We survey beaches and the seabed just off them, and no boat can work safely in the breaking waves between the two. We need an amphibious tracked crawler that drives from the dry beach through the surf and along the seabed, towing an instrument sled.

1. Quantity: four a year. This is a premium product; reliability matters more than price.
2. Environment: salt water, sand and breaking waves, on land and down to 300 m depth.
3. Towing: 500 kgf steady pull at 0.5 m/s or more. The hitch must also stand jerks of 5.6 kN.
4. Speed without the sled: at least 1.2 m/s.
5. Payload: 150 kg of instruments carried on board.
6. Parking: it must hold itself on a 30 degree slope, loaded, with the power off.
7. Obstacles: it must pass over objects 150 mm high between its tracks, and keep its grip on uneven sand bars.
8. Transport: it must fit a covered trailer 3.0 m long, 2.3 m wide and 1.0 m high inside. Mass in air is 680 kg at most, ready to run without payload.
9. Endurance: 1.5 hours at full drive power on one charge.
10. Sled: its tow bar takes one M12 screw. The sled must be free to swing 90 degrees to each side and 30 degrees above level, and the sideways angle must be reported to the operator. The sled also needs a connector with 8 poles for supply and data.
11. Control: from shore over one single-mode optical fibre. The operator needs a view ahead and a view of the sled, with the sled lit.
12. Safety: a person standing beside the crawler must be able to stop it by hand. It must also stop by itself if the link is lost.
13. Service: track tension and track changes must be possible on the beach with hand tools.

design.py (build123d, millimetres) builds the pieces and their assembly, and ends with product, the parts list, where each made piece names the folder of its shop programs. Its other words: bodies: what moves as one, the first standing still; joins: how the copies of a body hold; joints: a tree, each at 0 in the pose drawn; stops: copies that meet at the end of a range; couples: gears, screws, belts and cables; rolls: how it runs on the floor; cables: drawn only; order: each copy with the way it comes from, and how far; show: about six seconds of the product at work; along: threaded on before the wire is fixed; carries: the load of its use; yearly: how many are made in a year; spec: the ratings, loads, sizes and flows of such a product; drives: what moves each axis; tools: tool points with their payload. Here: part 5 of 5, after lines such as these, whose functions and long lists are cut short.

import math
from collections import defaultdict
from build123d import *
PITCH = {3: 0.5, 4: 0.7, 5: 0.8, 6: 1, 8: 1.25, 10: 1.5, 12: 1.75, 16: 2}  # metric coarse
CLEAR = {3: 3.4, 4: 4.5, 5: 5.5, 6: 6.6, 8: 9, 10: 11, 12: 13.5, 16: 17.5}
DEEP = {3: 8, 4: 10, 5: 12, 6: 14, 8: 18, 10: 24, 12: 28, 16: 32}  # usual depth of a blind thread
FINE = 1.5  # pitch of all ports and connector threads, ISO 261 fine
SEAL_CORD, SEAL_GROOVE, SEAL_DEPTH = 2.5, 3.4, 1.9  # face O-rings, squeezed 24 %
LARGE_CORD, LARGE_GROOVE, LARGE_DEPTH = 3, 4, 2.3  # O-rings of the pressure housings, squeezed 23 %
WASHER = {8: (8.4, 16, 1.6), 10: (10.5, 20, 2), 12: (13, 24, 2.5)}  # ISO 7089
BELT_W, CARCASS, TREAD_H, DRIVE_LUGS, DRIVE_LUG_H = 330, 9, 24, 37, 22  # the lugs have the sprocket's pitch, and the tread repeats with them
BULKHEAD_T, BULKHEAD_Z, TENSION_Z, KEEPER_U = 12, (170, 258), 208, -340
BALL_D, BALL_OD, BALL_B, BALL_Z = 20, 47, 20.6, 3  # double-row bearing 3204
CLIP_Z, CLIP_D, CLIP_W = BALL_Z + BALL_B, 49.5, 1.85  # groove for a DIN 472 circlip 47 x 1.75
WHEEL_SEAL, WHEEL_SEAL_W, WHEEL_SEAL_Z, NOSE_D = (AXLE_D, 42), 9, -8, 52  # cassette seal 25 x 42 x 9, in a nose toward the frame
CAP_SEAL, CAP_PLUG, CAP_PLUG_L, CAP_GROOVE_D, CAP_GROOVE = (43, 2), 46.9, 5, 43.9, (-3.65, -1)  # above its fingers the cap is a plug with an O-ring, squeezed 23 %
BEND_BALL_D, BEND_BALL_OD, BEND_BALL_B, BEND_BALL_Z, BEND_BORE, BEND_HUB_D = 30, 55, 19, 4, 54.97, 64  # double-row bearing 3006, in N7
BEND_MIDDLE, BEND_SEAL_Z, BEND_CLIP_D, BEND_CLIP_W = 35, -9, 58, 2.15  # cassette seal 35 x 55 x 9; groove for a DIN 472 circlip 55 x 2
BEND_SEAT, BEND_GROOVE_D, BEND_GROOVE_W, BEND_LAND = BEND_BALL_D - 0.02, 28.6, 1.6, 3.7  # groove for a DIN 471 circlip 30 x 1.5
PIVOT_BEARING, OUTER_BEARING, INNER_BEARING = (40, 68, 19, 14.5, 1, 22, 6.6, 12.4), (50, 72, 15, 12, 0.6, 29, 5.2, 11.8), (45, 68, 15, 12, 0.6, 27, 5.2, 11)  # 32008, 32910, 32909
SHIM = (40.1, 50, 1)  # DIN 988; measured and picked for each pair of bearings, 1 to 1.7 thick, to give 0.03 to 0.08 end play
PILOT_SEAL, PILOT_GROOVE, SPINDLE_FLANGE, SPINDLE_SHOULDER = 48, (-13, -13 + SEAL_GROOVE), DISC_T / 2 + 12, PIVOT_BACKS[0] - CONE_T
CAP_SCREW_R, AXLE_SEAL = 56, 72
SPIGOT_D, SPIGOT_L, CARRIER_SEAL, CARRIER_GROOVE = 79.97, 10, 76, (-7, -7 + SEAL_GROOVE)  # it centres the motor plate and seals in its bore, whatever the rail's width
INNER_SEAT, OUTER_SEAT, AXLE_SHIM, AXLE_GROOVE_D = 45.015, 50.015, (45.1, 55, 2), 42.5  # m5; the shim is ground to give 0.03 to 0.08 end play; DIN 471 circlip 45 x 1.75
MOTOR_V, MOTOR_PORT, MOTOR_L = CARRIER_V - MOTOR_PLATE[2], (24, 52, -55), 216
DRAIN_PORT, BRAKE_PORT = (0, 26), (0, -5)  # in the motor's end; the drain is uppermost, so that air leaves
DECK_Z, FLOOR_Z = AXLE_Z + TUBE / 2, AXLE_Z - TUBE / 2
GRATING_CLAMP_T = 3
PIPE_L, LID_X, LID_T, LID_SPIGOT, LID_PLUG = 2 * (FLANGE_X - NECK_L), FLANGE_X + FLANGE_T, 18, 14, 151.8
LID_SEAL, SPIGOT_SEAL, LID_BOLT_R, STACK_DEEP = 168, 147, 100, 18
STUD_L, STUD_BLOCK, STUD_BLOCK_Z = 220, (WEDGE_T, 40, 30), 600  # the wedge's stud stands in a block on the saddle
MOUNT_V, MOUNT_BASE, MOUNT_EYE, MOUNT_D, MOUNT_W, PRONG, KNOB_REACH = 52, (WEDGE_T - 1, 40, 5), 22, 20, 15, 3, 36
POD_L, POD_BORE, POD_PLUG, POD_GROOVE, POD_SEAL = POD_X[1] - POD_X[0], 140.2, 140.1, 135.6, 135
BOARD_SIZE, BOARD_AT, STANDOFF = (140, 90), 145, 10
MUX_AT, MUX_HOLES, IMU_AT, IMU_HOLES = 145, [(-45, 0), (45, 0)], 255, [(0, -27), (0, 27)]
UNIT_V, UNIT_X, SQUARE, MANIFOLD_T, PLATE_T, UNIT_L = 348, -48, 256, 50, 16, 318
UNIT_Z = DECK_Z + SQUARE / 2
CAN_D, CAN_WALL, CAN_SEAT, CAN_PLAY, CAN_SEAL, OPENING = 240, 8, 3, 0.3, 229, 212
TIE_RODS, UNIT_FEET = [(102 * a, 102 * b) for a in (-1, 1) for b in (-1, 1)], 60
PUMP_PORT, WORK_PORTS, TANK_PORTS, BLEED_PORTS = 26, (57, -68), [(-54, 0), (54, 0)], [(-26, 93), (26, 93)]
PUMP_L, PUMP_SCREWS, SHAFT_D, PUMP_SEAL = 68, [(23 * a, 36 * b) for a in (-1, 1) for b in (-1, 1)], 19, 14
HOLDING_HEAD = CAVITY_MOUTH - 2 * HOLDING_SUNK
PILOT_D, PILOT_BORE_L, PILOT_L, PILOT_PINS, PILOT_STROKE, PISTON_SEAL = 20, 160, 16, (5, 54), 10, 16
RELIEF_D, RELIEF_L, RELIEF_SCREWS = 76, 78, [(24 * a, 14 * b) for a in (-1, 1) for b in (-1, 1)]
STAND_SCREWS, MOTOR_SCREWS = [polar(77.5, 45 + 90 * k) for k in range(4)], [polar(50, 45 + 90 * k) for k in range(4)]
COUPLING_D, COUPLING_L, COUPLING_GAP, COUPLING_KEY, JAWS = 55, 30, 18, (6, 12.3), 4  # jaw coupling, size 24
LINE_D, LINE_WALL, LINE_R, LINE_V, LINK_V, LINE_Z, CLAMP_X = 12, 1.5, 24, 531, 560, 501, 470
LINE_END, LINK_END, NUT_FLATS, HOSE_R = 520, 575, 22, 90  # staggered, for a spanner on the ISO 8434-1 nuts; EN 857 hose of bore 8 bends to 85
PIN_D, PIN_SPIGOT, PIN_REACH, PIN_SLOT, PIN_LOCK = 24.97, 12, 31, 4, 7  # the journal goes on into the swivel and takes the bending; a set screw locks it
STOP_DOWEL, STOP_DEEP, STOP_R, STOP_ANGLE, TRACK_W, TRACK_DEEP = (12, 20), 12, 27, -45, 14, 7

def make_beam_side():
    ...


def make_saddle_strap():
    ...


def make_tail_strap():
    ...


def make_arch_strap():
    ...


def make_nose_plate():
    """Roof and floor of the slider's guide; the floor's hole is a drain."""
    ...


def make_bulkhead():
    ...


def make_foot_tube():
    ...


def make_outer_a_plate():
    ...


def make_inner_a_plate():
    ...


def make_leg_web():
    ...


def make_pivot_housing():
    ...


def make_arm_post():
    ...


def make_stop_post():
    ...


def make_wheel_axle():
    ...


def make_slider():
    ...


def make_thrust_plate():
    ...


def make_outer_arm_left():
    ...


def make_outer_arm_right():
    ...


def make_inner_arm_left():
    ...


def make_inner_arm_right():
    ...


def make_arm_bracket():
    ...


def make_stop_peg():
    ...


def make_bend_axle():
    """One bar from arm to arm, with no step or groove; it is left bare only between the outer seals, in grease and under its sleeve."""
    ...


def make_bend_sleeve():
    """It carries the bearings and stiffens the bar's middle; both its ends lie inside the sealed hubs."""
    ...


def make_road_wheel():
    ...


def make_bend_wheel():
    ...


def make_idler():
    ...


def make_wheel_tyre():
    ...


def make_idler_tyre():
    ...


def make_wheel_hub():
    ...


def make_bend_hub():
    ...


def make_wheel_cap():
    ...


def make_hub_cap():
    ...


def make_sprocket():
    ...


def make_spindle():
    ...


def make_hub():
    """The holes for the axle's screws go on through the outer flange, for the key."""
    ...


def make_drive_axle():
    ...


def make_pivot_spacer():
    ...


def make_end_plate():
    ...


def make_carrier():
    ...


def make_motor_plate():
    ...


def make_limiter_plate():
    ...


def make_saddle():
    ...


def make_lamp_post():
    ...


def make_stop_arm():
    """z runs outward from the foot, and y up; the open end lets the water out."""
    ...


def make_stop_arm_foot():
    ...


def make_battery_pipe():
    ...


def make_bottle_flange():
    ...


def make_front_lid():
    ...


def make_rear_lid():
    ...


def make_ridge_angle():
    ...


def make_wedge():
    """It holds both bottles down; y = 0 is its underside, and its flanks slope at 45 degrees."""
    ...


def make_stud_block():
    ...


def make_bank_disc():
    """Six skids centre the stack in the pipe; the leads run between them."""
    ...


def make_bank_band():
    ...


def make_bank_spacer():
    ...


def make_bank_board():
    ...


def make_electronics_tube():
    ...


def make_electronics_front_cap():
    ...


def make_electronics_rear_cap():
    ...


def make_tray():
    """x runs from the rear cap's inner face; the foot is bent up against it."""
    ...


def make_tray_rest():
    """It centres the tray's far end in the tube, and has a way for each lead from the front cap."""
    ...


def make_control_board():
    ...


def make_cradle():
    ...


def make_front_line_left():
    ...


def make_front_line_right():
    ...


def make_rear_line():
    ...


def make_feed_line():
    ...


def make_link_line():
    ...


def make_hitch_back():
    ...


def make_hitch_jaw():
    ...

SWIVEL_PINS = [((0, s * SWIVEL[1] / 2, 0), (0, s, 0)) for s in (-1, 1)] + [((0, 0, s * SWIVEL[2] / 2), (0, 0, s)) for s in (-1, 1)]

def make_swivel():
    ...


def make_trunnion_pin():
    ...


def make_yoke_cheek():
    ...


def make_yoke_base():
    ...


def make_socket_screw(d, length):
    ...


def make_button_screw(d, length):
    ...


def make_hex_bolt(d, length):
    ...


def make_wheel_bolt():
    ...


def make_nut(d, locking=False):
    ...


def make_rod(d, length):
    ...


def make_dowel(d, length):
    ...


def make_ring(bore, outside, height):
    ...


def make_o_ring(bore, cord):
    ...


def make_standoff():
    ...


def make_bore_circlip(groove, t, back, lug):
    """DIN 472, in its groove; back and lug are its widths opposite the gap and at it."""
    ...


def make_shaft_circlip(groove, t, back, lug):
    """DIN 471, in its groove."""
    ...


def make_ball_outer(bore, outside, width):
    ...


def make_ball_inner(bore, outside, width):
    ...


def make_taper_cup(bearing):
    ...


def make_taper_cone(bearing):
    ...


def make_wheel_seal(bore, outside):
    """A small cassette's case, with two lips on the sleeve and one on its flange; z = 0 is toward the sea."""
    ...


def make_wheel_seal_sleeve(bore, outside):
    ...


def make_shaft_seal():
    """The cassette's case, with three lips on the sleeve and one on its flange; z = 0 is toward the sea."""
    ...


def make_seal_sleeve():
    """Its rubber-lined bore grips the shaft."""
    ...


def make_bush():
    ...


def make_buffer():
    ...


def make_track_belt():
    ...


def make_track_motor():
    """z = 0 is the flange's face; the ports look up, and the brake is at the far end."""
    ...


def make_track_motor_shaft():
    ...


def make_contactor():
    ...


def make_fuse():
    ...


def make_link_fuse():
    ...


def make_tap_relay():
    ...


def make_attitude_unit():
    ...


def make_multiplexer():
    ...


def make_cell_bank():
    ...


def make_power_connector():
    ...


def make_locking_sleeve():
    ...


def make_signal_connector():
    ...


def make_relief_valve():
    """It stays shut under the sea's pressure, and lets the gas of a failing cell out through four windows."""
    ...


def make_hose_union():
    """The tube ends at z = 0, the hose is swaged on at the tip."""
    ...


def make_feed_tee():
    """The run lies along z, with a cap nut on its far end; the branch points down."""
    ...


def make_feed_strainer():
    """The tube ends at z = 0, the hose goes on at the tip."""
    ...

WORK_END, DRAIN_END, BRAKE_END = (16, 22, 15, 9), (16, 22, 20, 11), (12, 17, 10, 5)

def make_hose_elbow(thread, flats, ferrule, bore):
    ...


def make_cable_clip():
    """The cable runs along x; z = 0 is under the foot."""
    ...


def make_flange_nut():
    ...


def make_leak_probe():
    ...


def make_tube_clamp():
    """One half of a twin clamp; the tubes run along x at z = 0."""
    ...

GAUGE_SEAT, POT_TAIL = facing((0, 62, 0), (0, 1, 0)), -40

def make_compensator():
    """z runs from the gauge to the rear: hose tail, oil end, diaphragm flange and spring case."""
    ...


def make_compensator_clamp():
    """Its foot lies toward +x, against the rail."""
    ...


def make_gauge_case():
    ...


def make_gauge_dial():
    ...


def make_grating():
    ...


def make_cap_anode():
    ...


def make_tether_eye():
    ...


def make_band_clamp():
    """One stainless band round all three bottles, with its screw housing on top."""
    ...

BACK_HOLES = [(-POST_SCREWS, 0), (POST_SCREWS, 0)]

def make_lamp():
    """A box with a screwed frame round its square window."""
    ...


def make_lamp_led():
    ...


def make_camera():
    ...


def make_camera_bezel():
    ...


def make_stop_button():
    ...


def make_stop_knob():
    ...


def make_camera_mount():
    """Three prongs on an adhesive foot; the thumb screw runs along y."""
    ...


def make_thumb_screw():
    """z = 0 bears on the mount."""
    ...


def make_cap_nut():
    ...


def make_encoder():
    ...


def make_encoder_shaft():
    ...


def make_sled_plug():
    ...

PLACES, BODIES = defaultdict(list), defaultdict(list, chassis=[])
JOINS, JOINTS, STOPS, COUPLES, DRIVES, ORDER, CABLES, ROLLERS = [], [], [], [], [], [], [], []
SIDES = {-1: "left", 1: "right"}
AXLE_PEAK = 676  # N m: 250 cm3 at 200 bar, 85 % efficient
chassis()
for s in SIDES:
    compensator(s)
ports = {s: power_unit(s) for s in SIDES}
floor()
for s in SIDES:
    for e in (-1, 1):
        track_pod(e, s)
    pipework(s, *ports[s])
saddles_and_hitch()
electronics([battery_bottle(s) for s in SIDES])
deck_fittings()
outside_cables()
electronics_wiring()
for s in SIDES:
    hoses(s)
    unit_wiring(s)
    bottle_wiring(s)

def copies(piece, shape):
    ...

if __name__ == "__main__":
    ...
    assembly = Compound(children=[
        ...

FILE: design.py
        *copies("Cable clip", make_cable_clip()),  # Cable clip
        *copies("Socket screw M5x8", make_socket_screw(5, 8)),  # Socket screw M5x8
        *copies("Grating", make_grating()),  # Grating
        *copies("Grating washer", make_ring(CLEAR[6], 50, GRATING_CLAMP_T)),  # Grating washer
        *copies("Hex bolt M6x35", make_hex_bolt(6, 35)),  # Hex bolt M6x35
        *copies("Hex bolt M6x80", make_hex_bolt(6, 80)),  # Hex bolt M6x80
        *copies("Lock nut M6", make_nut(6, True)),  # Lock nut M6
        *copies("Carrier", make_carrier()),  # Carrier
        *copies("Inner bearing cup", make_taper_cup(INNER_BEARING)),  # Inner bearing cup
        *copies("Inner bearing cone", make_taper_cone(INNER_BEARING)),  # Inner bearing cone
        *copies("Outer bearing cup", make_taper_cup(OUTER_BEARING)),  # Outer bearing cup
        *copies("Outer bearing cone", make_taper_cone(OUTER_BEARING)),  # Outer bearing cone
        *copies("Taper bearing cup", make_taper_cup(PIVOT_BEARING)),  # Taper bearing cup
        *copies("Taper bearing cone", make_taper_cone(PIVOT_BEARING)),  # Taper bearing cone
        *copies("Drive axle", make_drive_axle()),  # Drive axle
        *copies("Carrier seal", make_o_ring(CARRIER_SEAL, SEAL_CORD)),  # Carrier seal
        *copies("Axle seal", make_o_ring(AXLE_SEAL, SEAL_CORD)),  # Axle seal
        *copies("Motor plate", make_motor_plate()),  # Motor plate
        *copies("Limiter plate", make_limiter_plate()),  # Limiter plate
        *copies("Hex bolt M10x140", make_hex_bolt(10, 140)),  # Hex bolt M10x140
        *copies("Stop buffer", make_buffer()),  # Stop buffer
        *copies("Hex bolt M12x50", make_hex_bolt(12, 50)),  # Hex bolt M12x50
        *copies("Axle shim", make_ring(*AXLE_SHIM)),  # Axle shim
        *copies("Axle circlip", make_shaft_circlip(AXLE_GROOVE_D, 1.75, 4.7, 6.7)),  # Axle circlip
        *copies("Bearing shim", make_ring(*SHIM)),  # Bearing shim
        *copies("Shaft seal", make_shaft_seal()),  # Shaft seal
        *copies("Seal sleeve", make_seal_sleeve()),  # Seal sleeve
        *copies("Socket screw M10x25", make_socket_screw(10, 25)),  # Socket screw M10x25
        *copies("Hub", make_hub()),  # Hub
        *copies("End plate", make_end_plate()),  # End plate
        *copies("Hex bolt M16x30", make_hex_bolt(16, 30)),  # Hex bolt M16x30
        *copies("Track motor", make_track_motor()),  # Track motor
        *copies("Track motor shaft", make_track_motor_shaft()),  # Track motor shaft
        *copies("Socket screw M12x30", make_socket_screw(12, 30)),  # Socket screw M12x30
        *copies("Hose elbow", make_hose_elbow(*WORK_END)),  # Hose elbow
        *copies("Drain elbow", make_hose_elbow(*DRAIN_END)),  # Drain elbow
        *copies("Brake elbow", make_hose_elbow(*BRAKE_END)),  # Brake elbow
        *copies("Sprocket", make_sprocket()),  # Sprocket
        *copies("Spindle", make_spindle()),  # Spindle
        *copies("Pilot seal", make_o_ring(PILOT_SEAL, SEAL_CORD)),  # Pilot seal
        *copies("Hex bolt M12x40", make_hex_bolt(12, 40)),  # Hex bolt M12x40
        *copies("Beam side", make_beam_side()),  # Beam side
        *copies("Bulkhead", make_bulkhead()),  # Bulkhead
        *copies("Nose plate", make_nose_plate()),  # Nose plate
        *copies("Saddle strap", make_saddle_strap()),  # Saddle strap
        *copies("Tail strap", make_tail_strap()),  # Tail strap
        *copies("Wheel axle", make_wheel_axle()),  # Wheel axle
        *copies("Stop post", make_stop_post()),  # Stop post
        *copies("Arm post", make_arm_post()),  # Arm post
        *copies("Foot tube", make_foot_tube()),  # Foot tube
        *copies("Inner A plate", make_inner_a_plate()),  # Inner A plate
        *copies("Pivot housing", make_pivot_housing()),  # Pivot housing
        *copies("Arch strap", make_arch_strap()),  # Arch strap
        *copies("Leg web", make_leg_web()),  # Leg web
        *copies("Outer A plate", make_outer_a_plate()),  # Outer A plate
        *copies("Slider", make_slider()),  # Slider
        *copies("Thrust plate", make_thrust_plate()),  # Thrust plate
        *copies("Hex bolt M10x20", make_hex_bolt(10, 20)),  # Hex bolt M10x20
        *copies("Hex bolt M12x100", make_hex_bolt(12, 100)),  # Hex bolt M12x100
        *copies("Nut M12", make_nut(12)),  # Nut M12
        *copies("Track belt", make_track_belt()),  # Track belt
        *copies("Idler", make_idler()),  # Idler
        *copies("Idler tyre", make_idler_tyre()),  # Idler tyre
        *copies("Wheel tyre", make_wheel_tyre()),  # Wheel tyre
        *copies("Wheel hub", make_wheel_hub()),  # Wheel hub
        *copies("Wheel bearing outer ring", make_ball_outer(BALL_D, BALL_OD, BALL_B)),  # Wheel bearing outer ring
        *copies("Wheel bearing inner ring", make_ball_inner(BALL_D, BALL_OD, BALL_B)),  # Wheel bearing inner ring
        *copies("Circlip", make_bore_circlip(CLIP_D, 1.75, 4.4, 6.4)),  # Circlip
        *copies("Wheel seal", make_wheel_seal(*WHEEL_SEAL)),  # Wheel seal
        *copies("Wheel seal sleeve", make_wheel_seal_sleeve(*WHEEL_SEAL)),  # Wheel seal sleeve
        *copies("Wheel bolt", make_wheel_bolt()),  # Wheel bolt
        *copies("Wheel cap", make_wheel_cap()),  # Wheel cap
        *copies("Wheel cap seal", make_o_ring(*CAP_SEAL)),  # Wheel cap seal
        *copies("Road wheel", make_road_wheel()),  # Road wheel
        *copies("Pivot spacer", make_pivot_spacer()),  # Pivot spacer
        *copies("Hub cap", make_hub_cap()),  # Hub cap
        *copies("Socket screw M5x12", make_socket_screw(5, 12)),  # Socket screw M5x12
        *copies("Inner arm left", make_inner_arm_left()),  # Inner arm left
        *copies("Arm bracket", make_arm_bracket()),  # Arm bracket
        *copies("Outer arm left", make_outer_arm_left()),  # Outer arm left
        *copies("Washer M10", make_ring(*WASHER[10])),  # Washer M10
        *copies("Hex bolt M10x25", make_hex_bolt(10, 25)),  # Hex bolt M10x25
        *copies("Stop peg", make_stop_peg()),  # Stop peg
        *copies("Socket screw M16x70", make_socket_screw(16, 70)),  # Socket screw M16x70
        *copies("Bend axle", make_bend_axle()),  # Bend axle
        *copies("Bend sleeve", make_bend_sleeve()),  # Bend sleeve
        *copies("Bend wheel", make_bend_wheel()),  # Bend wheel
        *copies("Bend hub", make_bend_hub()),  # Bend hub
        *copies("Bend bearing outer ring", make_ball_outer(BEND_BALL_D, BEND_BALL_OD, BEND_BALL_B)),  # Bend bearing outer ring
        *copies("Bend bearing inner ring", make_ball_inner(BEND_BALL_D, BEND_BALL_OD, BEND_BALL_B)),  # Bend bearing inner ring
        *copies("Bend circlip", make_bore_circlip(BEND_CLIP_D, 2, 5, 6.8)),  # Bend circlip
        *copies("Bend seal", make_wheel_seal(BEND_MIDDLE, BEND_BALL_OD)),  # Bend seal
        *copies("Bend seal sleeve", make_wheel_seal_sleeve(BEND_MIDDLE, BEND_BALL_OD)),  # Bend seal sleeve
        *copies("Bend sleeve circlip", make_shaft_circlip(BEND_GROOVE_D, 1.5, 3.5, 5)),  # Bend sleeve circlip
        *copies("Washer M12", make_ring(*WASHER[12])),  # Washer M12
        *copies("Hex bolt M12x25", make_hex_bolt(12, 25)),  # Hex bolt M12x25
        *copies("Compensator", make_compensator()),  # Compensator
        *copies("Compensator clamp", make_compensator_clamp()),  # Compensator clamp
        *copies("Hex bolt M6x12", make_hex_bolt(6, 12)),  # Hex bolt M6x12
        *copies("Gauge case", make_gauge_case()),  # Gauge case
        *copies("Gauge dial", make_gauge_dial()),  # Gauge dial
        *copies("Tube clamp", make_tube_clamp()),  # Tube clamp
        *copies("Rear line", make_rear_line()),  # Rear line
        *copies("Front line left", make_front_line_left()),  # Front line left
        *copies("Link line", make_link_line()),  # Link line
        *copies("Feed line", make_feed_line()),  # Feed line
        *copies("Feed tee", make_feed_tee()),  # Feed tee
        *copies("Feed strainer", make_feed_strainer()),  # Feed strainer
        *copies("Socket screw M6x40", make_socket_screw(6, 40)),  # Socket screw M6x40
        *copies("Hose union", make_hose_union()),  # Hose union
        *copies("Inner arm right", make_inner_arm_right()),  # Inner arm right
        *copies("Outer arm right", make_outer_arm_right()),  # Outer arm right
        *copies("Front line right", make_front_line_right()),  # Front line right
        *copies("Saddle", make_saddle()),  # Saddle
        *copies("Hitch back", make_hitch_back()),  # Hitch back
        *copies("Hitch jaw", make_hitch_jaw()),  # Hitch jaw
        *copies("Hitch bush", make_bush()),  # Hitch bush

        *copies("Socket screw M10x30", make_socket_screw(10, 30)),  # Socket screw M10x30
        *copies("Hex bolt M12x150", make_hex_bolt(12, 150)),  # Hex bolt M12x150
        *copies("Lock nut M12", make_nut(12, True)),  # Lock nut M12
        *copies("Hex bolt M12x130", make_hex_bolt(12, 130)),  # Hex bolt M12x130
        *copies("Swivel", make_swivel()),  # Swivel
        *copies("Trunnion pin", make_trunnion_pin()),  # Trunnion pin
        *copies("Encoder", make_encoder()),  # Encoder
        *copies("Encoder shaft", make_encoder_shaft()),  # Encoder shaft
        *copies("Socket screw M4x12", make_socket_screw(4, 12)),  # Socket screw M4x12
        *copies("Yoke base", make_yoke_base()),  # Yoke base
        *copies("Yoke cheek", make_yoke_cheek()),  # Yoke cheek
        *copies("Dowel 12x20", make_dowel(*STOP_DOWEL)),  # Dowel 12x20
        *copies("Socket screw M8x40", make_socket_screw(8, 40)),  # Socket screw M8x40
        *copies("Socket screw M12x70", make_socket_screw(12, 70)),  # Socket screw M12x70
        *copies("Battery pipe", make_battery_pipe()),  # Battery pipe
        *copies("Bottle flange", make_bottle_flange()),  # Bottle flange
        *copies("Ridge angle", make_ridge_angle()),  # Ridge angle
        *copies("Rear lid", make_rear_lid()),  # Rear lid
        *copies("Lid face seal", make_o_ring(LID_SEAL, LARGE_CORD)),  # Lid face seal
        *copies("Lid bore seal", make_o_ring(SPIGOT_SEAL, LARGE_CORD)),  # Lid bore seal
        *copies("Contactor", make_contactor()),  # Contactor
        *copies("Socket screw M5x16", make_socket_screw(5, 16)),  # Socket screw M5x16
        *copies("Fuse", make_fuse()),  # Fuse
        *copies("Tap relay", make_tap_relay()),  # Tap relay
        *copies("Leak probe", make_leak_probe()),  # Leak probe
        *copies("Stack rod", make_rod(10, 1550)),  # Stack rod
        *copies("Bank disc", make_bank_disc()),  # Bank disc
        *copies("Bank spacer", make_bank_spacer()),  # Bank spacer
        *copies("Cell bank", make_cell_bank()),  # Cell bank
        *copies("Bank band", make_bank_band()),  # Bank band
        *copies("Bank board", make_bank_board()),  # Bank board
        *copies("Flange nut", make_flange_nut()),  # Flange nut
        *copies("Link fuse", make_link_fuse()),  # Link fuse
        *copies("Washer M8", make_ring(*WASHER[8])),  # Washer M8
        *copies("Front lid", make_front_lid()),  # Front lid
        *copies("Relief valve", make_relief_valve()),  # Relief valve
        *copies("Socket screw M8x30", make_socket_screw(8, 30)),  # Socket screw M8x30
        *copies("Cradle", make_cradle()),  # Cradle
        *copies("Electronics tube", make_electronics_tube()),  # Electronics tube
        *copies("Electronics rear cap", make_electronics_rear_cap()),  # Electronics rear cap
        *copies("Electronics seal", make_o_ring(POD_SEAL, LARGE_CORD)),  # Electronics seal
        *copies("Payload connector", make_power_connector()),  # Payload connector
        *copies("Payload sleeve", make_locking_sleeve()),  # Payload sleeve
        *copies("Cap anode", make_cap_anode()),  # Cap anode
        *copies("Tray", make_tray()),  # Tray
        *copies("Tray rest", make_tray_rest()),  # Tray rest
        *copies("Multiplexer", make_multiplexer()),  # Multiplexer
        *copies("Attitude unit", make_attitude_unit()),  # Attitude unit
        *copies("Socket screw M3x8", make_socket_screw(3, 8)),  # Socket screw M3x8
        *copies("Standoff", make_standoff()),  # Standoff
        *copies("Control board", make_control_board()),  # Control board
        *copies("Socket screw M3x6", make_socket_screw(3, 6)),  # Socket screw M3x6
        *copies("Button screw M5x16", make_button_screw(5, 16)),  # Button screw M5x16
        *copies("Electronics front cap", make_electronics_front_cap()),  # Electronics front cap
        *copies("Kill plug", make_signal_connector()),  # Kill plug
        *copies("Fibre connector", make_signal_connector()),  # Fibre connector
        *copies("Band clamp", make_band_clamp()),  # Band clamp
        *copies("Stud block", make_stud_block()),  # Stud block
        *copies("Wedge stud", make_rod(12, STUD_L)),  # Wedge stud
        *copies("Wedge", make_wedge()),  # Wedge
        *copies("Camera mount", make_camera_mount()),  # Camera mount
        *copies("Thumb screw", make_thumb_screw()),  # Thumb screw
        *copies("Cap nut", make_cap_nut()),  # Cap nut
        *copies("Stop arm foot", make_stop_arm_foot()),  # Stop arm foot
        *copies("Stop arm", make_stop_arm()),  # Stop arm
        *copies("Lamp post", make_lamp_post()),  # Lamp post
        *copies("Lamp", make_lamp()),  # Lamp
        *copies("Lamp LED", make_lamp_led()),  # Lamp LED
        *copies("Camera", make_camera()),  # Camera
        *copies("Camera bezel", make_camera_bezel()),  # Camera bezel
        *copies("Stop button", make_stop_button()),  # Stop button
        *copies("Stop knob", make_stop_knob()),  # Stop knob
        *copies("Sled plug", make_sled_plug()),  # Sled plug
        *copies("Tether eye", make_tether_eye()),  # Tether eye
        *copies("Tether plug", make_sled_plug()),  # Tether plug
    ])

STEEL, STAINLESS, ALUMINIUM, BENDING_ALUMINIUM = "structural steel S355", "stainless steel 316", "aluminium 6061-T6", "aluminium 5052-H32"
YELLOW, GREY, SILVER, BLACK = "#e2b007 paint", "#77787c paint", "anodised aluminium", "#26262e paint"
STANDARDS = {"Socket screw": "ISO4762", "Hex bolt": "ISO4017", "Button screw": "ISO7380", "Set screw": "ISO4026", "Nut": "ISO4032", "Lock nut": "ISO7040",
             "Washer": "ISO7089", "Dowel": "ISO2338"}


def made(material, finish, *names, **more):
    return {name: {"folder": name.lower().replace(" ", "_"), "material": material, "finish": finish, **more} for name in names}


def bought(what, material, finish, grams, **more):
    return {"bought": what, "material": material, "finish": finish, "grams": grams, **more}


def thread(male, d, start, end, pitch=None):
    return {"male": male, "d": d, "pitch": pitch or PITCH[d], "from": list(start), "to": list(end)}


stud = lambda d, length, pitch=FINE: [thread(True, d, (0, 0, 0), (0, 0, -length), pitch)]
blind = lambda d, points, depth: [thread(False, d, (x, y, 0), (x, y, depth)) for x, y in points]
stainless = lambda what: {"bought": what, "material": STAINLESS, "finish": "stainless steel"}
o_ring = lambda bore, cord: {"bought": f"ORING {bore}x{cord}", "material": "rubber FKM", "finish": "black rubber"}
TRACK_MOTOR = ("orbital hydraulic motor 250 cm3, SAE A flange, 1 1/4 inch 14-tooth splined shaft for 750 N m, 200 bar, case drain, no shaft seal, "
               "with a spring-applied brake for 400 N m that 21 bar release")
PUMP = "reversible gear pump 6.3 cm3, 250 bar, manifold mount, draining into the oil round it"
PUMP_MOTOR = "oil-immersed brushless motor 48 V 3 kW, 20 N m up to 1430 rpm, 3000 rpm at most, Hall sensors, B14 flange"
WHEEL_BEARING, TAPER_BEARING = "stainless double-row ball bearing 3204-2RS, 20 x 47 x 20.6", "taper roller bearing 32008, 40 x 68 x 19"
BEND_BEARING = "stainless double-row ball bearing 3006-2RS, 30 x 55 x 19"
OUTER_TAPER, INNER_TAPER = "taper roller bearing 32910, 50 x 72 x 15", "taper roller bearing 32909, 45 x 68 x 15"
POWER_CONNECTOR, RETURN_CONNECTOR = (f"wet-mate power connector, 1 pole 250 A, keyway {key}, bulkhead and plug with locking sleeve" for key in "AB")
PAYLOAD_CONNECTOR, GAUGE_NAME = "wet-mate connector, 8 poles 10 A, bulkhead and plug with locking sleeve", "liquid-filled back-entry pressure gauge 80, 0 to 1 bar"
CASSETTE_SEAL, WHEEL_CASSETTE, BEND_CASSETTE = (f"cassette seal {size} for mud and sand, 0.5 bar, with labyrinth and hardened stainless sleeve"
                                                for size in ("60 x 80 x 13", "25 x 42 x 9", "35 x 55 x 9"))
CAMERA_MOUNT = "adhesive three-prong mount for an action camera, with M5 thumb screw and cap nut"
JAW_COUPLING = "jaw coupling size 24, 35 N m, keyed bores 19, oil-resistant spider"
STOP_BUTTON = "sealed subsea stop button, 40 mm mushroom head, 60 V 2 A: two stop contacts, forced and latched open when pushed, start contact when pulled"
RISER, LAMP, CAMERA, ENCODER = "bleed valve with swivel run tee, 12 tube", "subsea LED lamp 20 to 60 V, 50 W, 5000 lm", "subsea video camera 12 V 2 W", "submersible absolute encoder 12 V, RS-485"

product = {
    "name": "Amphibious surf-zone tracked crawler",
    "yearly": 4,
    "pieces": {
        **made(STEEL, YELLOW, "Beam side", "Saddle strap", "Tail strap", "Arch strap", "Foot tube", "Outer A plate", "Inner A plate",
               "Leg web", "Pivot housing", "Arm post", "Stop post", "Slider", "Thrust plate", "Outer arm left", "Outer arm right", "Inner arm left", "Inner arm right",
               "Stop peg", "Nose plate", "Limiter plate", "Arm bracket"),
        **made(STEEL, YELLOW, "Bulkhead", threads=[thread(False, 12, (0, TENSION_Z - BULKHEAD_Z[0], BULKHEAD_T), (0, TENSION_Z - BULKHEAD_Z[0], 0))]),
        **made("ductile iron", "#6b6660 paint", "Sprocket"),
        **made(STAINLESS, "stainless steel", "Wheel axle", "Wheel hub", "Bend sleeve", "Front line left", "Front line right", "Rear line", "Feed line", "Link line"),
        **made(STAINLESS, "blackened steel", "Bend hub"),
        **made(STAINLESS, "stainless steel", "Trunnion pin", threads=[thread(True, 16, (0, 0, -PIN_SPIGOT - 4), (0, 0, -PIN_REACH))]),
        **made("alloy steel 42CrMo4", "blackened steel", "End plate"),  # bar bought quenched and tempered, yield 650 N/mm2; it lies in grease
        **made("alloy steel 42CrMo4", "#6b6660 paint", "Drive axle", "Spindle", "Hub"),  # the same bar, powder coated where the sea reaches it
        **made("alloy steel 42CrMo4", YELLOW, "Bend axle"),  # likewise
        **made("steel C45", "blackened steel", "Pivot spacer"),
        **made("PBT-GF30", "#2e2a29 plastic", "Road wheel", "Bend wheel", "Idler"),  # blanks annealed at 170 C: they keep their size in the tyres' cure and in the sea
        **made("rubber NR", "#2e2a29 rubber", "Wheel tyre", "Idler tyre"),
        **made("acetal (POM)", "#8b8b90 plastic", "Wheel cap"),
        **made(ALUMINIUM, GREY, "Hub cap"),
        **made(ALUMINIUM, SILVER, "Carrier", "Motor plate", "Side rail", "End tube", "Crush sleeve", "Cross tube", "Floor bearer", "Saddle", "Lamp post", "Battery pipe",
               "Bottle flange", "Front lid", "Ridge angle", "Wedge", "Electronics tube", "Motor stand", "Hitch back", "Hitch jaw", "Stop arm", "Stop arm foot",
               "Yoke cheek", "Yoke base"),
        **made(ALUMINIUM, SILVER, "Stud block", threads=[thread(False, 12, (0, 0, 0), (0, 0, -STUD_BLOCK[2]))]),
        **made(ALUMINIUM, SILVER, "Rear lid", threads=[thread(False, 10, (0, 0, -LID_SPIGOT), (0, 0, STACK_DEEP - LID_SPIGOT))]),
        **made(ALUMINIUM, SILVER, "Manifold", threads=[thread(False, 10, (x, y, 0), (x, y, -DEEP[10])) for x, y in TIE_RODS]),
        **made(ALUMINIUM, SILVER, "Swivel", threads=[thread(False, 16, *[Vector(at) - Vector(way) * z for z in (PIN_SPIGOT, PIN_REACH + 3)]) for at, way in SWIVEL_PINS]),
        **made(ALUMINIUM, BLACK, "Can front plate", "Can rear plate", "Oil can", "Electronics front cap", "Electronics rear cap"),
        **made(BENDING_ALUMINIUM, SILVER, "Tray"),
        **made("ABS V0", "white plastic", "Bank disc", "Bank band"),
        **made("acetal (POM)", "white plastic", "Bank spacer"),
        **made("rubber EPDM", "black rubber", "Cradle", "Tray rest"),
        **made("FR4", "green plastic", "Bank board", "Control board"),
        **{name: stainless(f"{STANDARDS[kind]} {size}") for name in PLACES for kind, _, size in [name.rpartition(" ")] if kind in STANDARDS},
        "Tie rod": stainless(f"ROD M10x{UNIT_L + 36}"),
        "Wedge stud": stainless(f"ROD M12x{STUD_L}"),
        "Stack rod": stainless("ROD M10x1550"),
        "Flange nut": bought("flanged lock nut M10, A4, DIN 6926", STAINLESS, "stainless steel", 13, threads=[thread(False, 10, (0, 0, 0), (0, 0, 13.5))]),
        "Wheel bolt": bought("hex flange bolt M12 x 25, A4, DIN 6921", STAINLESS, "stainless steel", 46, threads=stud(12, 25, PITCH[12])),
        "Grating washer": bought("grating clamp disc M6, 50 x 3, A4", STAINLESS, "stainless steel", 46),
        "Cable clip": bought("P-clip for a 7 cable, 12 wide, hole M5", "PA6", "black plastic", 2),
        "Leak probe": bought("adhesive sponge-tip leak probe", "plastic", "white plastic", 1),
        "Axle circlip": bought("shaft circlip DIN 471 45 x 1.75, groove 42.5 x 1.85", "spring steel", "blackened steel", 7.5),
        "Bend sleeve circlip": bought("shaft circlip DIN 471 30 x 1.5, groove 28.6 x 1.6", "stainless spring steel 301", "stainless steel", 3.3),
        "Bend circlip": bought("bore circlip DIN 472 55 x 2, groove 58 x 2.15", "stainless spring steel 301", "stainless steel", 9),
        "Circlip": bought("bore circlip DIN 472 47 x 1.75, groove 49.5 x 1.85", "stainless spring steel 301", "stainless steel", 6.5),
        "Standoff": bought("male-female hexagon standoff M3 x 10 + 6, brass", "brass", "brass", 2,
                           threads=stud(3, 6, PITCH[3]) + [thread(False, 3, (0, 0, STANDOFF), (0, 0, STANDOFF - 7))]),
        "Wheel bearing outer ring": bought(WHEEL_BEARING, "stainless steel 420", "stainless steel", 110),
        "Wheel bearing inner ring": bought(WHEEL_BEARING, "stainless steel 420", "stainless steel", 50),
        "Bend bearing outer ring": bought(BEND_BEARING, "stainless steel 420", "stainless steel", 100),
        "Bend bearing inner ring": bought(BEND_BEARING, "stainless steel 420", "stainless steel", 70),
        "Wheel seal": bought(WHEEL_CASSETTE, "rubber NBR", "black rubber", 11),
        "Wheel seal sleeve": bought(WHEEL_CASSETTE, "stainless steel 420", "blackened steel", 10),
        "Bend seal": bought(BEND_CASSETTE, "rubber NBR", "black rubber", 18),
        "Bend seal sleeve": bought(BEND_CASSETTE, "stainless steel 420", "blackened steel", 16),
        "Outer bearing cup": bought(OUTER_TAPER, "bearing steel 100Cr6", "ground steel", 62),
        "Outer bearing cone": bought(OUTER_TAPER, "bearing steel 100Cr6", "ground steel", 128),
        "Inner bearing cup": bought(INNER_TAPER, "bearing steel 100Cr6", "ground steel", 61),
        "Inner bearing cone": bought(INNER_TAPER, "bearing steel 100Cr6", "ground steel", 121),
        "Axle shim": bought("shim ring 45 x 55 x 2, steel, DIN 988", "spring steel", "ground steel", 12),
        "Taper bearing cup": bought(TAPER_BEARING, "bearing steel 100Cr6", "ground steel", 89),
        "Taper bearing cone": bought(TAPER_BEARING, "bearing steel 100Cr6", "ground steel", 181),
        "Shaft seal": bought(CASSETTE_SEAL, "rubber NBR", "black rubber", 55),
        "Seal sleeve": bought(CASSETTE_SEAL, "stainless steel 420", "stainless steel", 45),
        "Bearing shim": bought("shim ring 40 x 50 x 1, steel, DIN 988", "spring steel", "ground steel", 5.5),
        "Coupling": bought(JAW_COUPLING, "aluminium", "aluminium", 200,
                           threads=[thread(False, 6, (-COUPLING_D / 2, 0, -COUPLING_L / 2), (-SHAFT_D / 2, 0, -COUPLING_L / 2))]),
        "Coupling spider": bought(JAW_COUPLING, "TPU", "orange plastic", 16),
        "Hitch bush": bought("flanged plain bush 25 x 28 x 21.5, flange 35, plastic", "filled pa6 with solid lubricant", "dark grey plastic", 4.7),
        "Stop buffer": bought("rubber stop buffer 40 x 38, bonded on a stainless sleeve 28 for M12", "rubber NR", "black rubber", 180),
        "Pump port seal": o_ring(PUMP_SEAL, SEAL_CORD),
        "Axle seal": o_ring(AXLE_SEAL, SEAL_CORD),
        "Carrier seal": o_ring(CARRIER_SEAL, SEAL_CORD),
        "Pilot seal": o_ring(PILOT_SEAL, SEAL_CORD),
        "Pilot piston seal": o_ring(PISTON_SEAL, SEAL_CORD),
        "Wheel cap seal": o_ring(*CAP_SEAL),
        "Can seal": o_ring(CAN_SEAL, LARGE_CORD),
        "Lid face seal": o_ring(LID_SEAL, LARGE_CORD),
        "Lid bore seal": o_ring(SPIGOT_SEAL, LARGE_CORD),
        "Electronics seal": o_ring(POD_SEAL, LARGE_CORD),
        "Track belt": bought(f"corded rubber track belt {BELT_W} wide, {DRIVE_LUGS} drive lugs", "rubber NR", "#2b2a2c rubber", 19500, flexible=True),
        "Track motor": bought(TRACK_MOTOR, "cast iron", "black paint", 10000,
                              threads=[thread(False, 16, (s * MOTOR_PORT[0], *MOTOR_PORT[1:]), (s * MOTOR_PORT[0], MOTOR_PORT[1] - 14, MOTOR_PORT[2]), FINE) for s in (-1, 1)]
                              + [thread(False, d, (*port, -MOTOR_L), (*port, 14 - MOTOR_L), FINE) for d, port in ((16, DRAIN_PORT), (12, BRAKE_PORT))]),
        "Track motor shaft": bought(TRACK_MOTOR, "steel", "ground steel", 1130),
        "Pump": bought(PUMP, "cast iron", "grey steel", 2600),
        "Relief block": bought("manifold-mount cross-port relief valve 200 bar, 20 l/min, with a shuttle for the brake port", "aluminium", "black paint", 1100,
                               threads=[thread(False, 12, (0, 0, RELIEF_L), (0, 0, RELIEF_L - 14), FINE)]),
        "Pump shaft": bought(PUMP, "steel", "ground steel", 340),
        "Pump motor": bought(PUMP_MOTOR, "aluminium", "black paint", 6800, threads=blind(6, MOTOR_SCREWS, 12)),
        "Pump motor shaft": bought(PUMP_MOTOR, "steel", "ground steel", 2300),
        "Motor driver": bought("potted brushless motor driver 72 V 160 A, galvanically isolated RS-485 and enable input, thermal cut-back and a sensor input", "aluminium", "blue paint", 750),
        "Contactor": bought("sealed contactor 150 A 100 V, 12 V coil, with precharge", "plastic", "black plastic", 300),
        "Fuse": bought("bolt-down fuse 125 A 80 V in its holder, with a fused 5 A tap", "plastic", "white plastic", 60),
        "Link fuse": bought("strip fuse 150 A 80 V in a closed in-line holder", "plastic", "black plastic", 55),
        "Tap relay": bought("sealed relay 10 A 80 V DC, 48 V coil 1 W with diode, flange mount", "plastic", "black plastic", 25),
        "Relief valve": bought("subsea pressure relief valve M24x1.5, bore 16, opens at 0.7 bar over the sea", STAINLESS, "stainless steel", 130, threads=stud(24, 13)),
        "Cell bank": bought("40 lithium-ion cells 18650, 3.6 V 3.6 Ah, welded in parallel, with cell fuses and thermistor", "steel", "#3f7fbf plastic", 1980),
        "Multiplexer": bought("fibre-optic multiplexer 12 V 8 W: Ethernet, 3 video, 8 serial, short-proof camera outputs", "aluminium", "black paint", 330, threads=blind(4, MUX_HOLES, 8)),
        "Attitude unit": bought("attitude and heading unit 5 V 0.5 W", "aluminium", "orange paint", 60),
        "Power connector": bought(POWER_CONNECTOR, "brass", "black plastic", 230, threads=stud(24, 13)),
        "Locking sleeve": bought(POWER_CONNECTOR, "acetal (POM)", "#c8202c plastic", 45),
        "Return connector": bought(RETURN_CONNECTOR, "brass", "black plastic", 230, threads=stud(24, 13)),
        "Return sleeve": bought(RETURN_CONNECTOR, "acetal (POM)", "#c8202c plastic", 45),
        "Payload connector": bought(PAYLOAD_CONNECTOR, "brass", "black plastic", 200, threads=stud(24, 13)),
        "Payload sleeve": bought(PAYLOAD_CONNECTOR, "acetal (POM)", "#c8202c plastic", 45),
        "Signal connector": bought("wet-mate connector, 10 poles 5 A, bulkhead and plug", "brass", "black plastic", 55, threads=stud(12, 12)),
        "Fibre connector": bought("subsea optical connector, one single-mode fibre, bulkhead and plug", STAINLESS, "black plastic", 60, threads=stud(12, 12)),
        "Tether plug": bought("subsea optical in-line connector, one single-mode fibre", STAINLESS, "black plastic", 70),
        "Tether eye": bought("oblong pad eye 64 x 20, 6 bow, holes M6, A4", STAINLESS, "stainless steel", 45),
        "Stop button": bought(STOP_BUTTON, "acetal (POM)", "black plastic", 90, threads=blind(5, BACK_HOLES, 10)),
        "Stop knob": bought(STOP_BUTTON, "plastic", "#c8202c plastic", 18),
        "Kill plug": bought("wet-mate shorting plug and bulkhead, 2 poles 10 A", "brass", "#c8202c plastic", 55, threads=stud(12, 12)),
        "Sled plug": bought("wet-mate in-line plug, 8 poles 10 A", "plastic", "black plastic", 50),
        "Port plug": bought("screw plug DIN908 M12x1.5 with its seal, A4", STAINLESS, "stainless steel", 13, threads=stud(12, 12)),
        "Holding valve": bought("load-holding cartridge valve M24x1.5 with its seals, 30 l/min, set to 260 bar, free reverse flow, sunk stainless head", STAINLESS, "stainless steel",
                                200, threads=[thread(True, 24, (0, 0, (24 - HOLDING_HEAD) / 2), (0, 0, -15), FINE)]),
        "Pilot piston": bought("pilot piston 20 for two facing load-holding cartridges, opens them from 30 bar", "hardened steel", "ground steel", 45),
        "Suction valve": bought("suction check cartridge M16x1.5, opens at 0.1 bar, holds 250 bar, with a 150 micron strainer", "steel", "zinc steel", 55, threads=stud(16, 12)),
        "Gallery plug": bought("sealing plug DIN906 M12x1.5, A4", STAINLESS, "stainless steel", 7, threads=stud(12, 10)),
        "Tube fitting": bought("cutting-ring stud fitting M16x1.5, 12 tube", STAINLESS, "stainless steel", 70, threads=stud(16, 12)),
        "Hose union": bought("cutting-ring hose end ISO 8434-1, 12 tube, nut M18x1.5", STAINLESS, "stainless steel", 100),
        "Feed tee": bought("cutting-ring tee with a cap nut, 12 tube", STAINLESS, "stainless steel", 190),
        "Feed strainer": bought("in-line strainer, cutting-ring end for 12 tube, hose tail 6", STAINLESS, "stainless steel", 220),
        "Hose elbow": bought("swivel elbow hose end M16x1.5", STAINLESS, "stainless steel", 85, threads=stud(16, 12)),
        "Drain elbow": bought("swivel elbow hose end M16x1.5, bore 11, hose 12", STAINLESS, "stainless steel", 90, threads=stud(16, 12)),
        "Drain tee": bought("swivel run tee M16x1.5, bore 11, hose 12", STAINLESS, "stainless steel", 115, threads=stud(16, 12)),
        "Brake elbow": bought("swivel elbow hose end M12x1.5, hose 5", STAINLESS, "stainless steel", 45, threads=stud(12, 12)),
        "Brake tee": bought("swivel run tee M12x1.5, hose 5", STAINLESS, "stainless steel", 55, threads=stud(12, 12)),
        "Fill coupling": bought("fill valve with quick coupling M16x1.5", STAINLESS, "stainless steel", 290, threads=stud(16, 12)),
        "Bleed riser": bought(RISER, STAINLESS, "stainless steel", 520, threads=stud(12, 12)),
        "Bleed knob": bought(RISER, "plastic", "#c8202c plastic", 15),
        "Tube clamp": bought("twin tube clamp half, 2 x 12 at 29 centres", "PP", "grey plastic", 19),
        "Compensator": bought("spring-loaded oil compensator 1.2 l, 0.3 bar, with 0.4 bar relief valve and level sensor", "acetal (POM)", "grey plastic", 2300,
                              threads=[thread(False, 12, GAUGE_SEAT.position, (GAUGE_SEAT * Pos(0, 0, -12)).position, FINE)]),
        "Compensator clamp": bought("pipe clamp 104 with stand-off foot, A4", STAINLESS, "stainless steel", 250),
        "Gauge case": bought(GAUGE_NAME, STAINLESS, "stainless steel", 260, threads=stud(12, 10)),
        "Gauge dial": bought(GAUGE_NAME, "aluminium", "white paint", 5),
        "Grating": bought("moulded glass-fibre mini-mesh grating 25 thick, cut to 440 x 1150", "glass-fibre plastic", "#858c94 plastic", 7750),
        "Anode": bought("bolt-on zinc hull anode 112 x 48", "zinc", "#8e9094 paint", 360),
        "Cap anode": bought("zinc button anode 30 x 10 for M6", "zinc", "#8e9094 paint", 40),
        "Band clamp": bought("worm-drive band clamp 14 wide, stainless", STAINLESS, "stainless steel", 130, flexible=True),
        "Lamp": bought(LAMP, "aluminium", SILVER, 480, threads=blind(5, BACK_HOLES, 10)),
        "Lamp LED": bought(LAMP, "plastic", "#e8d83a plastic", 10),
        "Camera": bought(CAMERA, "aluminium", "#ddc824 paint", 170, threads=blind(5, BACK_HOLES, 10)),
        "Camera bezel": bought(CAMERA, STAINLESS, "stainless steel", 150),
        "Camera mount": bought(CAMERA_MOUNT, "PC", "black plastic", 12),
        "Thumb screw": bought(CAMERA_MOUNT, "PC", "black plastic", 8, threads=[thread(True, 5, (0, 0, -MOUNT_W + 4), (0, 0, -MOUNT_W - 4))]),
        "Cap nut": bought(CAMERA_MOUNT, STAINLESS, "stainless steel", 2, threads=blind(5, [(0, 0)], 5)),
        "Encoder": bought(ENCODER, "aluminium", "black paint", 520),
        "Encoder shaft": bought(ENCODER, STAINLESS, "stainless steel", 25),
    },
    "bodies": dict(BODIES),
    # Every screw without a lock nut is set with thread locker.
    "joins": JOINS,
    "joints": sorted(JOINTS, key=lambda j: (j["on"] != "chassis", j["on"].endswith("tensioner"))),
    "stops": STOPS,
    "couples": COUPLES,
    # At 20 N m a pump gives 175 bar, which its two motors in series share as their pods grip: 295 N m an axle if evenly, 5.9 kN in all, and 5.2 kN
    # at the hitch for the rated 500 kgf. At the relief valves' 200 bar a side gives 676 N m, 6.1 kN at the hitch; one axle may take all of it, and is sized so.
    # At 3000 rpm a pump gives 18 l/min: 69 rpm, 1.45 m/s. Each motor's case oil also fills its axle's carrier. A side's 9.5 l are filled under vacuum, and
    # grow 0.4 l from 10 to 70 C, where the driver cuts back; the compensator takes 1.2 l, holds them 0.3 bar over the sea and reports its level.
    "drives": DRIVES,
    "rolls": {"along": [-1, 0, 0], "wheels": ROLLERS, "driven_by": ROLLERS[0][0]},
    "tools": [{"on": "Grating-2", "at": [-400, 0, FLOOR_Z], "payload_kg": 150}],
    "carries": [{"on": ["Side rail-1", "Side rail-2"], "newtons": 1500}, {"on": ["Grating-2"], "newtons": 1500}],
    # Rails: each bottle gives 51 V, 70 A (125 A fuse and contactor in the plus, 150 A fuse at the far end of the return) through two 35 mm2 cables to the driver
    # of its side's pump motor, which has three phase leads, a Hall lead and the compensator's level lead. The drivers' signal side is isolated, and every
    # ground that leaves the control board for a bottle or a driver is fused, so that no motor current can come back that way.
    # Each bottle's fused 5 A tap goes through its tap relay and signal cable to the control board. Behind an inrush resistor, three converters of their own make
    # 5 V, 0.5 A for the controller and the attitude unit; 12 V, 3 A for the contactor coils, cameras and multiplexer; and 12 V, 0.5 A, short-proof, for sled and
    # encoder, which have their own RS-485 line to the multiplexer. The three lamps take 51 V, 1 A each through their own fuses and switches. The drivers are on the
    # controller's RS-485 line, and the cameras go to the multiplexer. Each bottle's 14 bank boards are one isolated loop: an optocoupler on the control board
    # polls the far one, and the near one's answers.
    # Link: the multiplexer's fibre leaves by the optical connector and the deck lead for the tether plug. The tether belongs to the reel on shore; its
    # grip is shackled to the tether eye.
    # On and off: pulling either stop button closes the tap relays, and they hold themselves through the first stop contacts of both, in series, also while the controller restarts. The
    # controller can only let them go, on a leak or a bank at its low limit; it reads each tap, and so finds a relay that sticks. With them open, nothing draws on the packs.
    # The second stop contacts of both buttons and the kill plug are in series with both contactor coils and the drivers' enable inputs, and the controller reads that line. It opens
    # the coils itself on loss of the link or of oil, or if a bank leaves its limits of voltage or temperature. The bottles are charged through their power
    # connectors, with the contactors closed.
    # Each track motor has a spring-applied brake, which its pump's pressure releases. Once the pumps stop, the four hold 1600 N m; a slope of 30 degrees asks 800 with the payload.
    "cables": CABLES,
    "order": ORDER,
    "show": [{"move": {"tow pitch": 90}, "seconds": 1},
             {"move": {ROLLERS[0][0]: -540, "left pump": 3600, "right pump": 3600, "tow yaw": 45}, "seconds": 2.5, "steady": True},
             {"move": {ROLLERS[0][0]: -1080, "left pump": 7200, "right pump": 7200, "tow yaw": -45}, "seconds": 2.5, "steady": True}],
    "spec": {"size": [2600, None, 874], "grams": 680000, "volts": 51, "watts": 6000,
             "loads": [{"on": "Swivel-1", "newtons": 5600, "way": [1, 0, 0]}, {"joint": ROLLERS[0][0], "newton_metres": AXLE_PEAK}, {"in": "Rear line-1", "bar": 200}],
             "flows": [{"of": "oil", "bar": 200, "bore": 8, "in": [UNIT_X - 2, s * UNIT_V, UNIT_Z + PUMP_PORT], "out": [2 - LINE_END, s * LINE_V, LINE_Z]} for s in SIDES]},
}
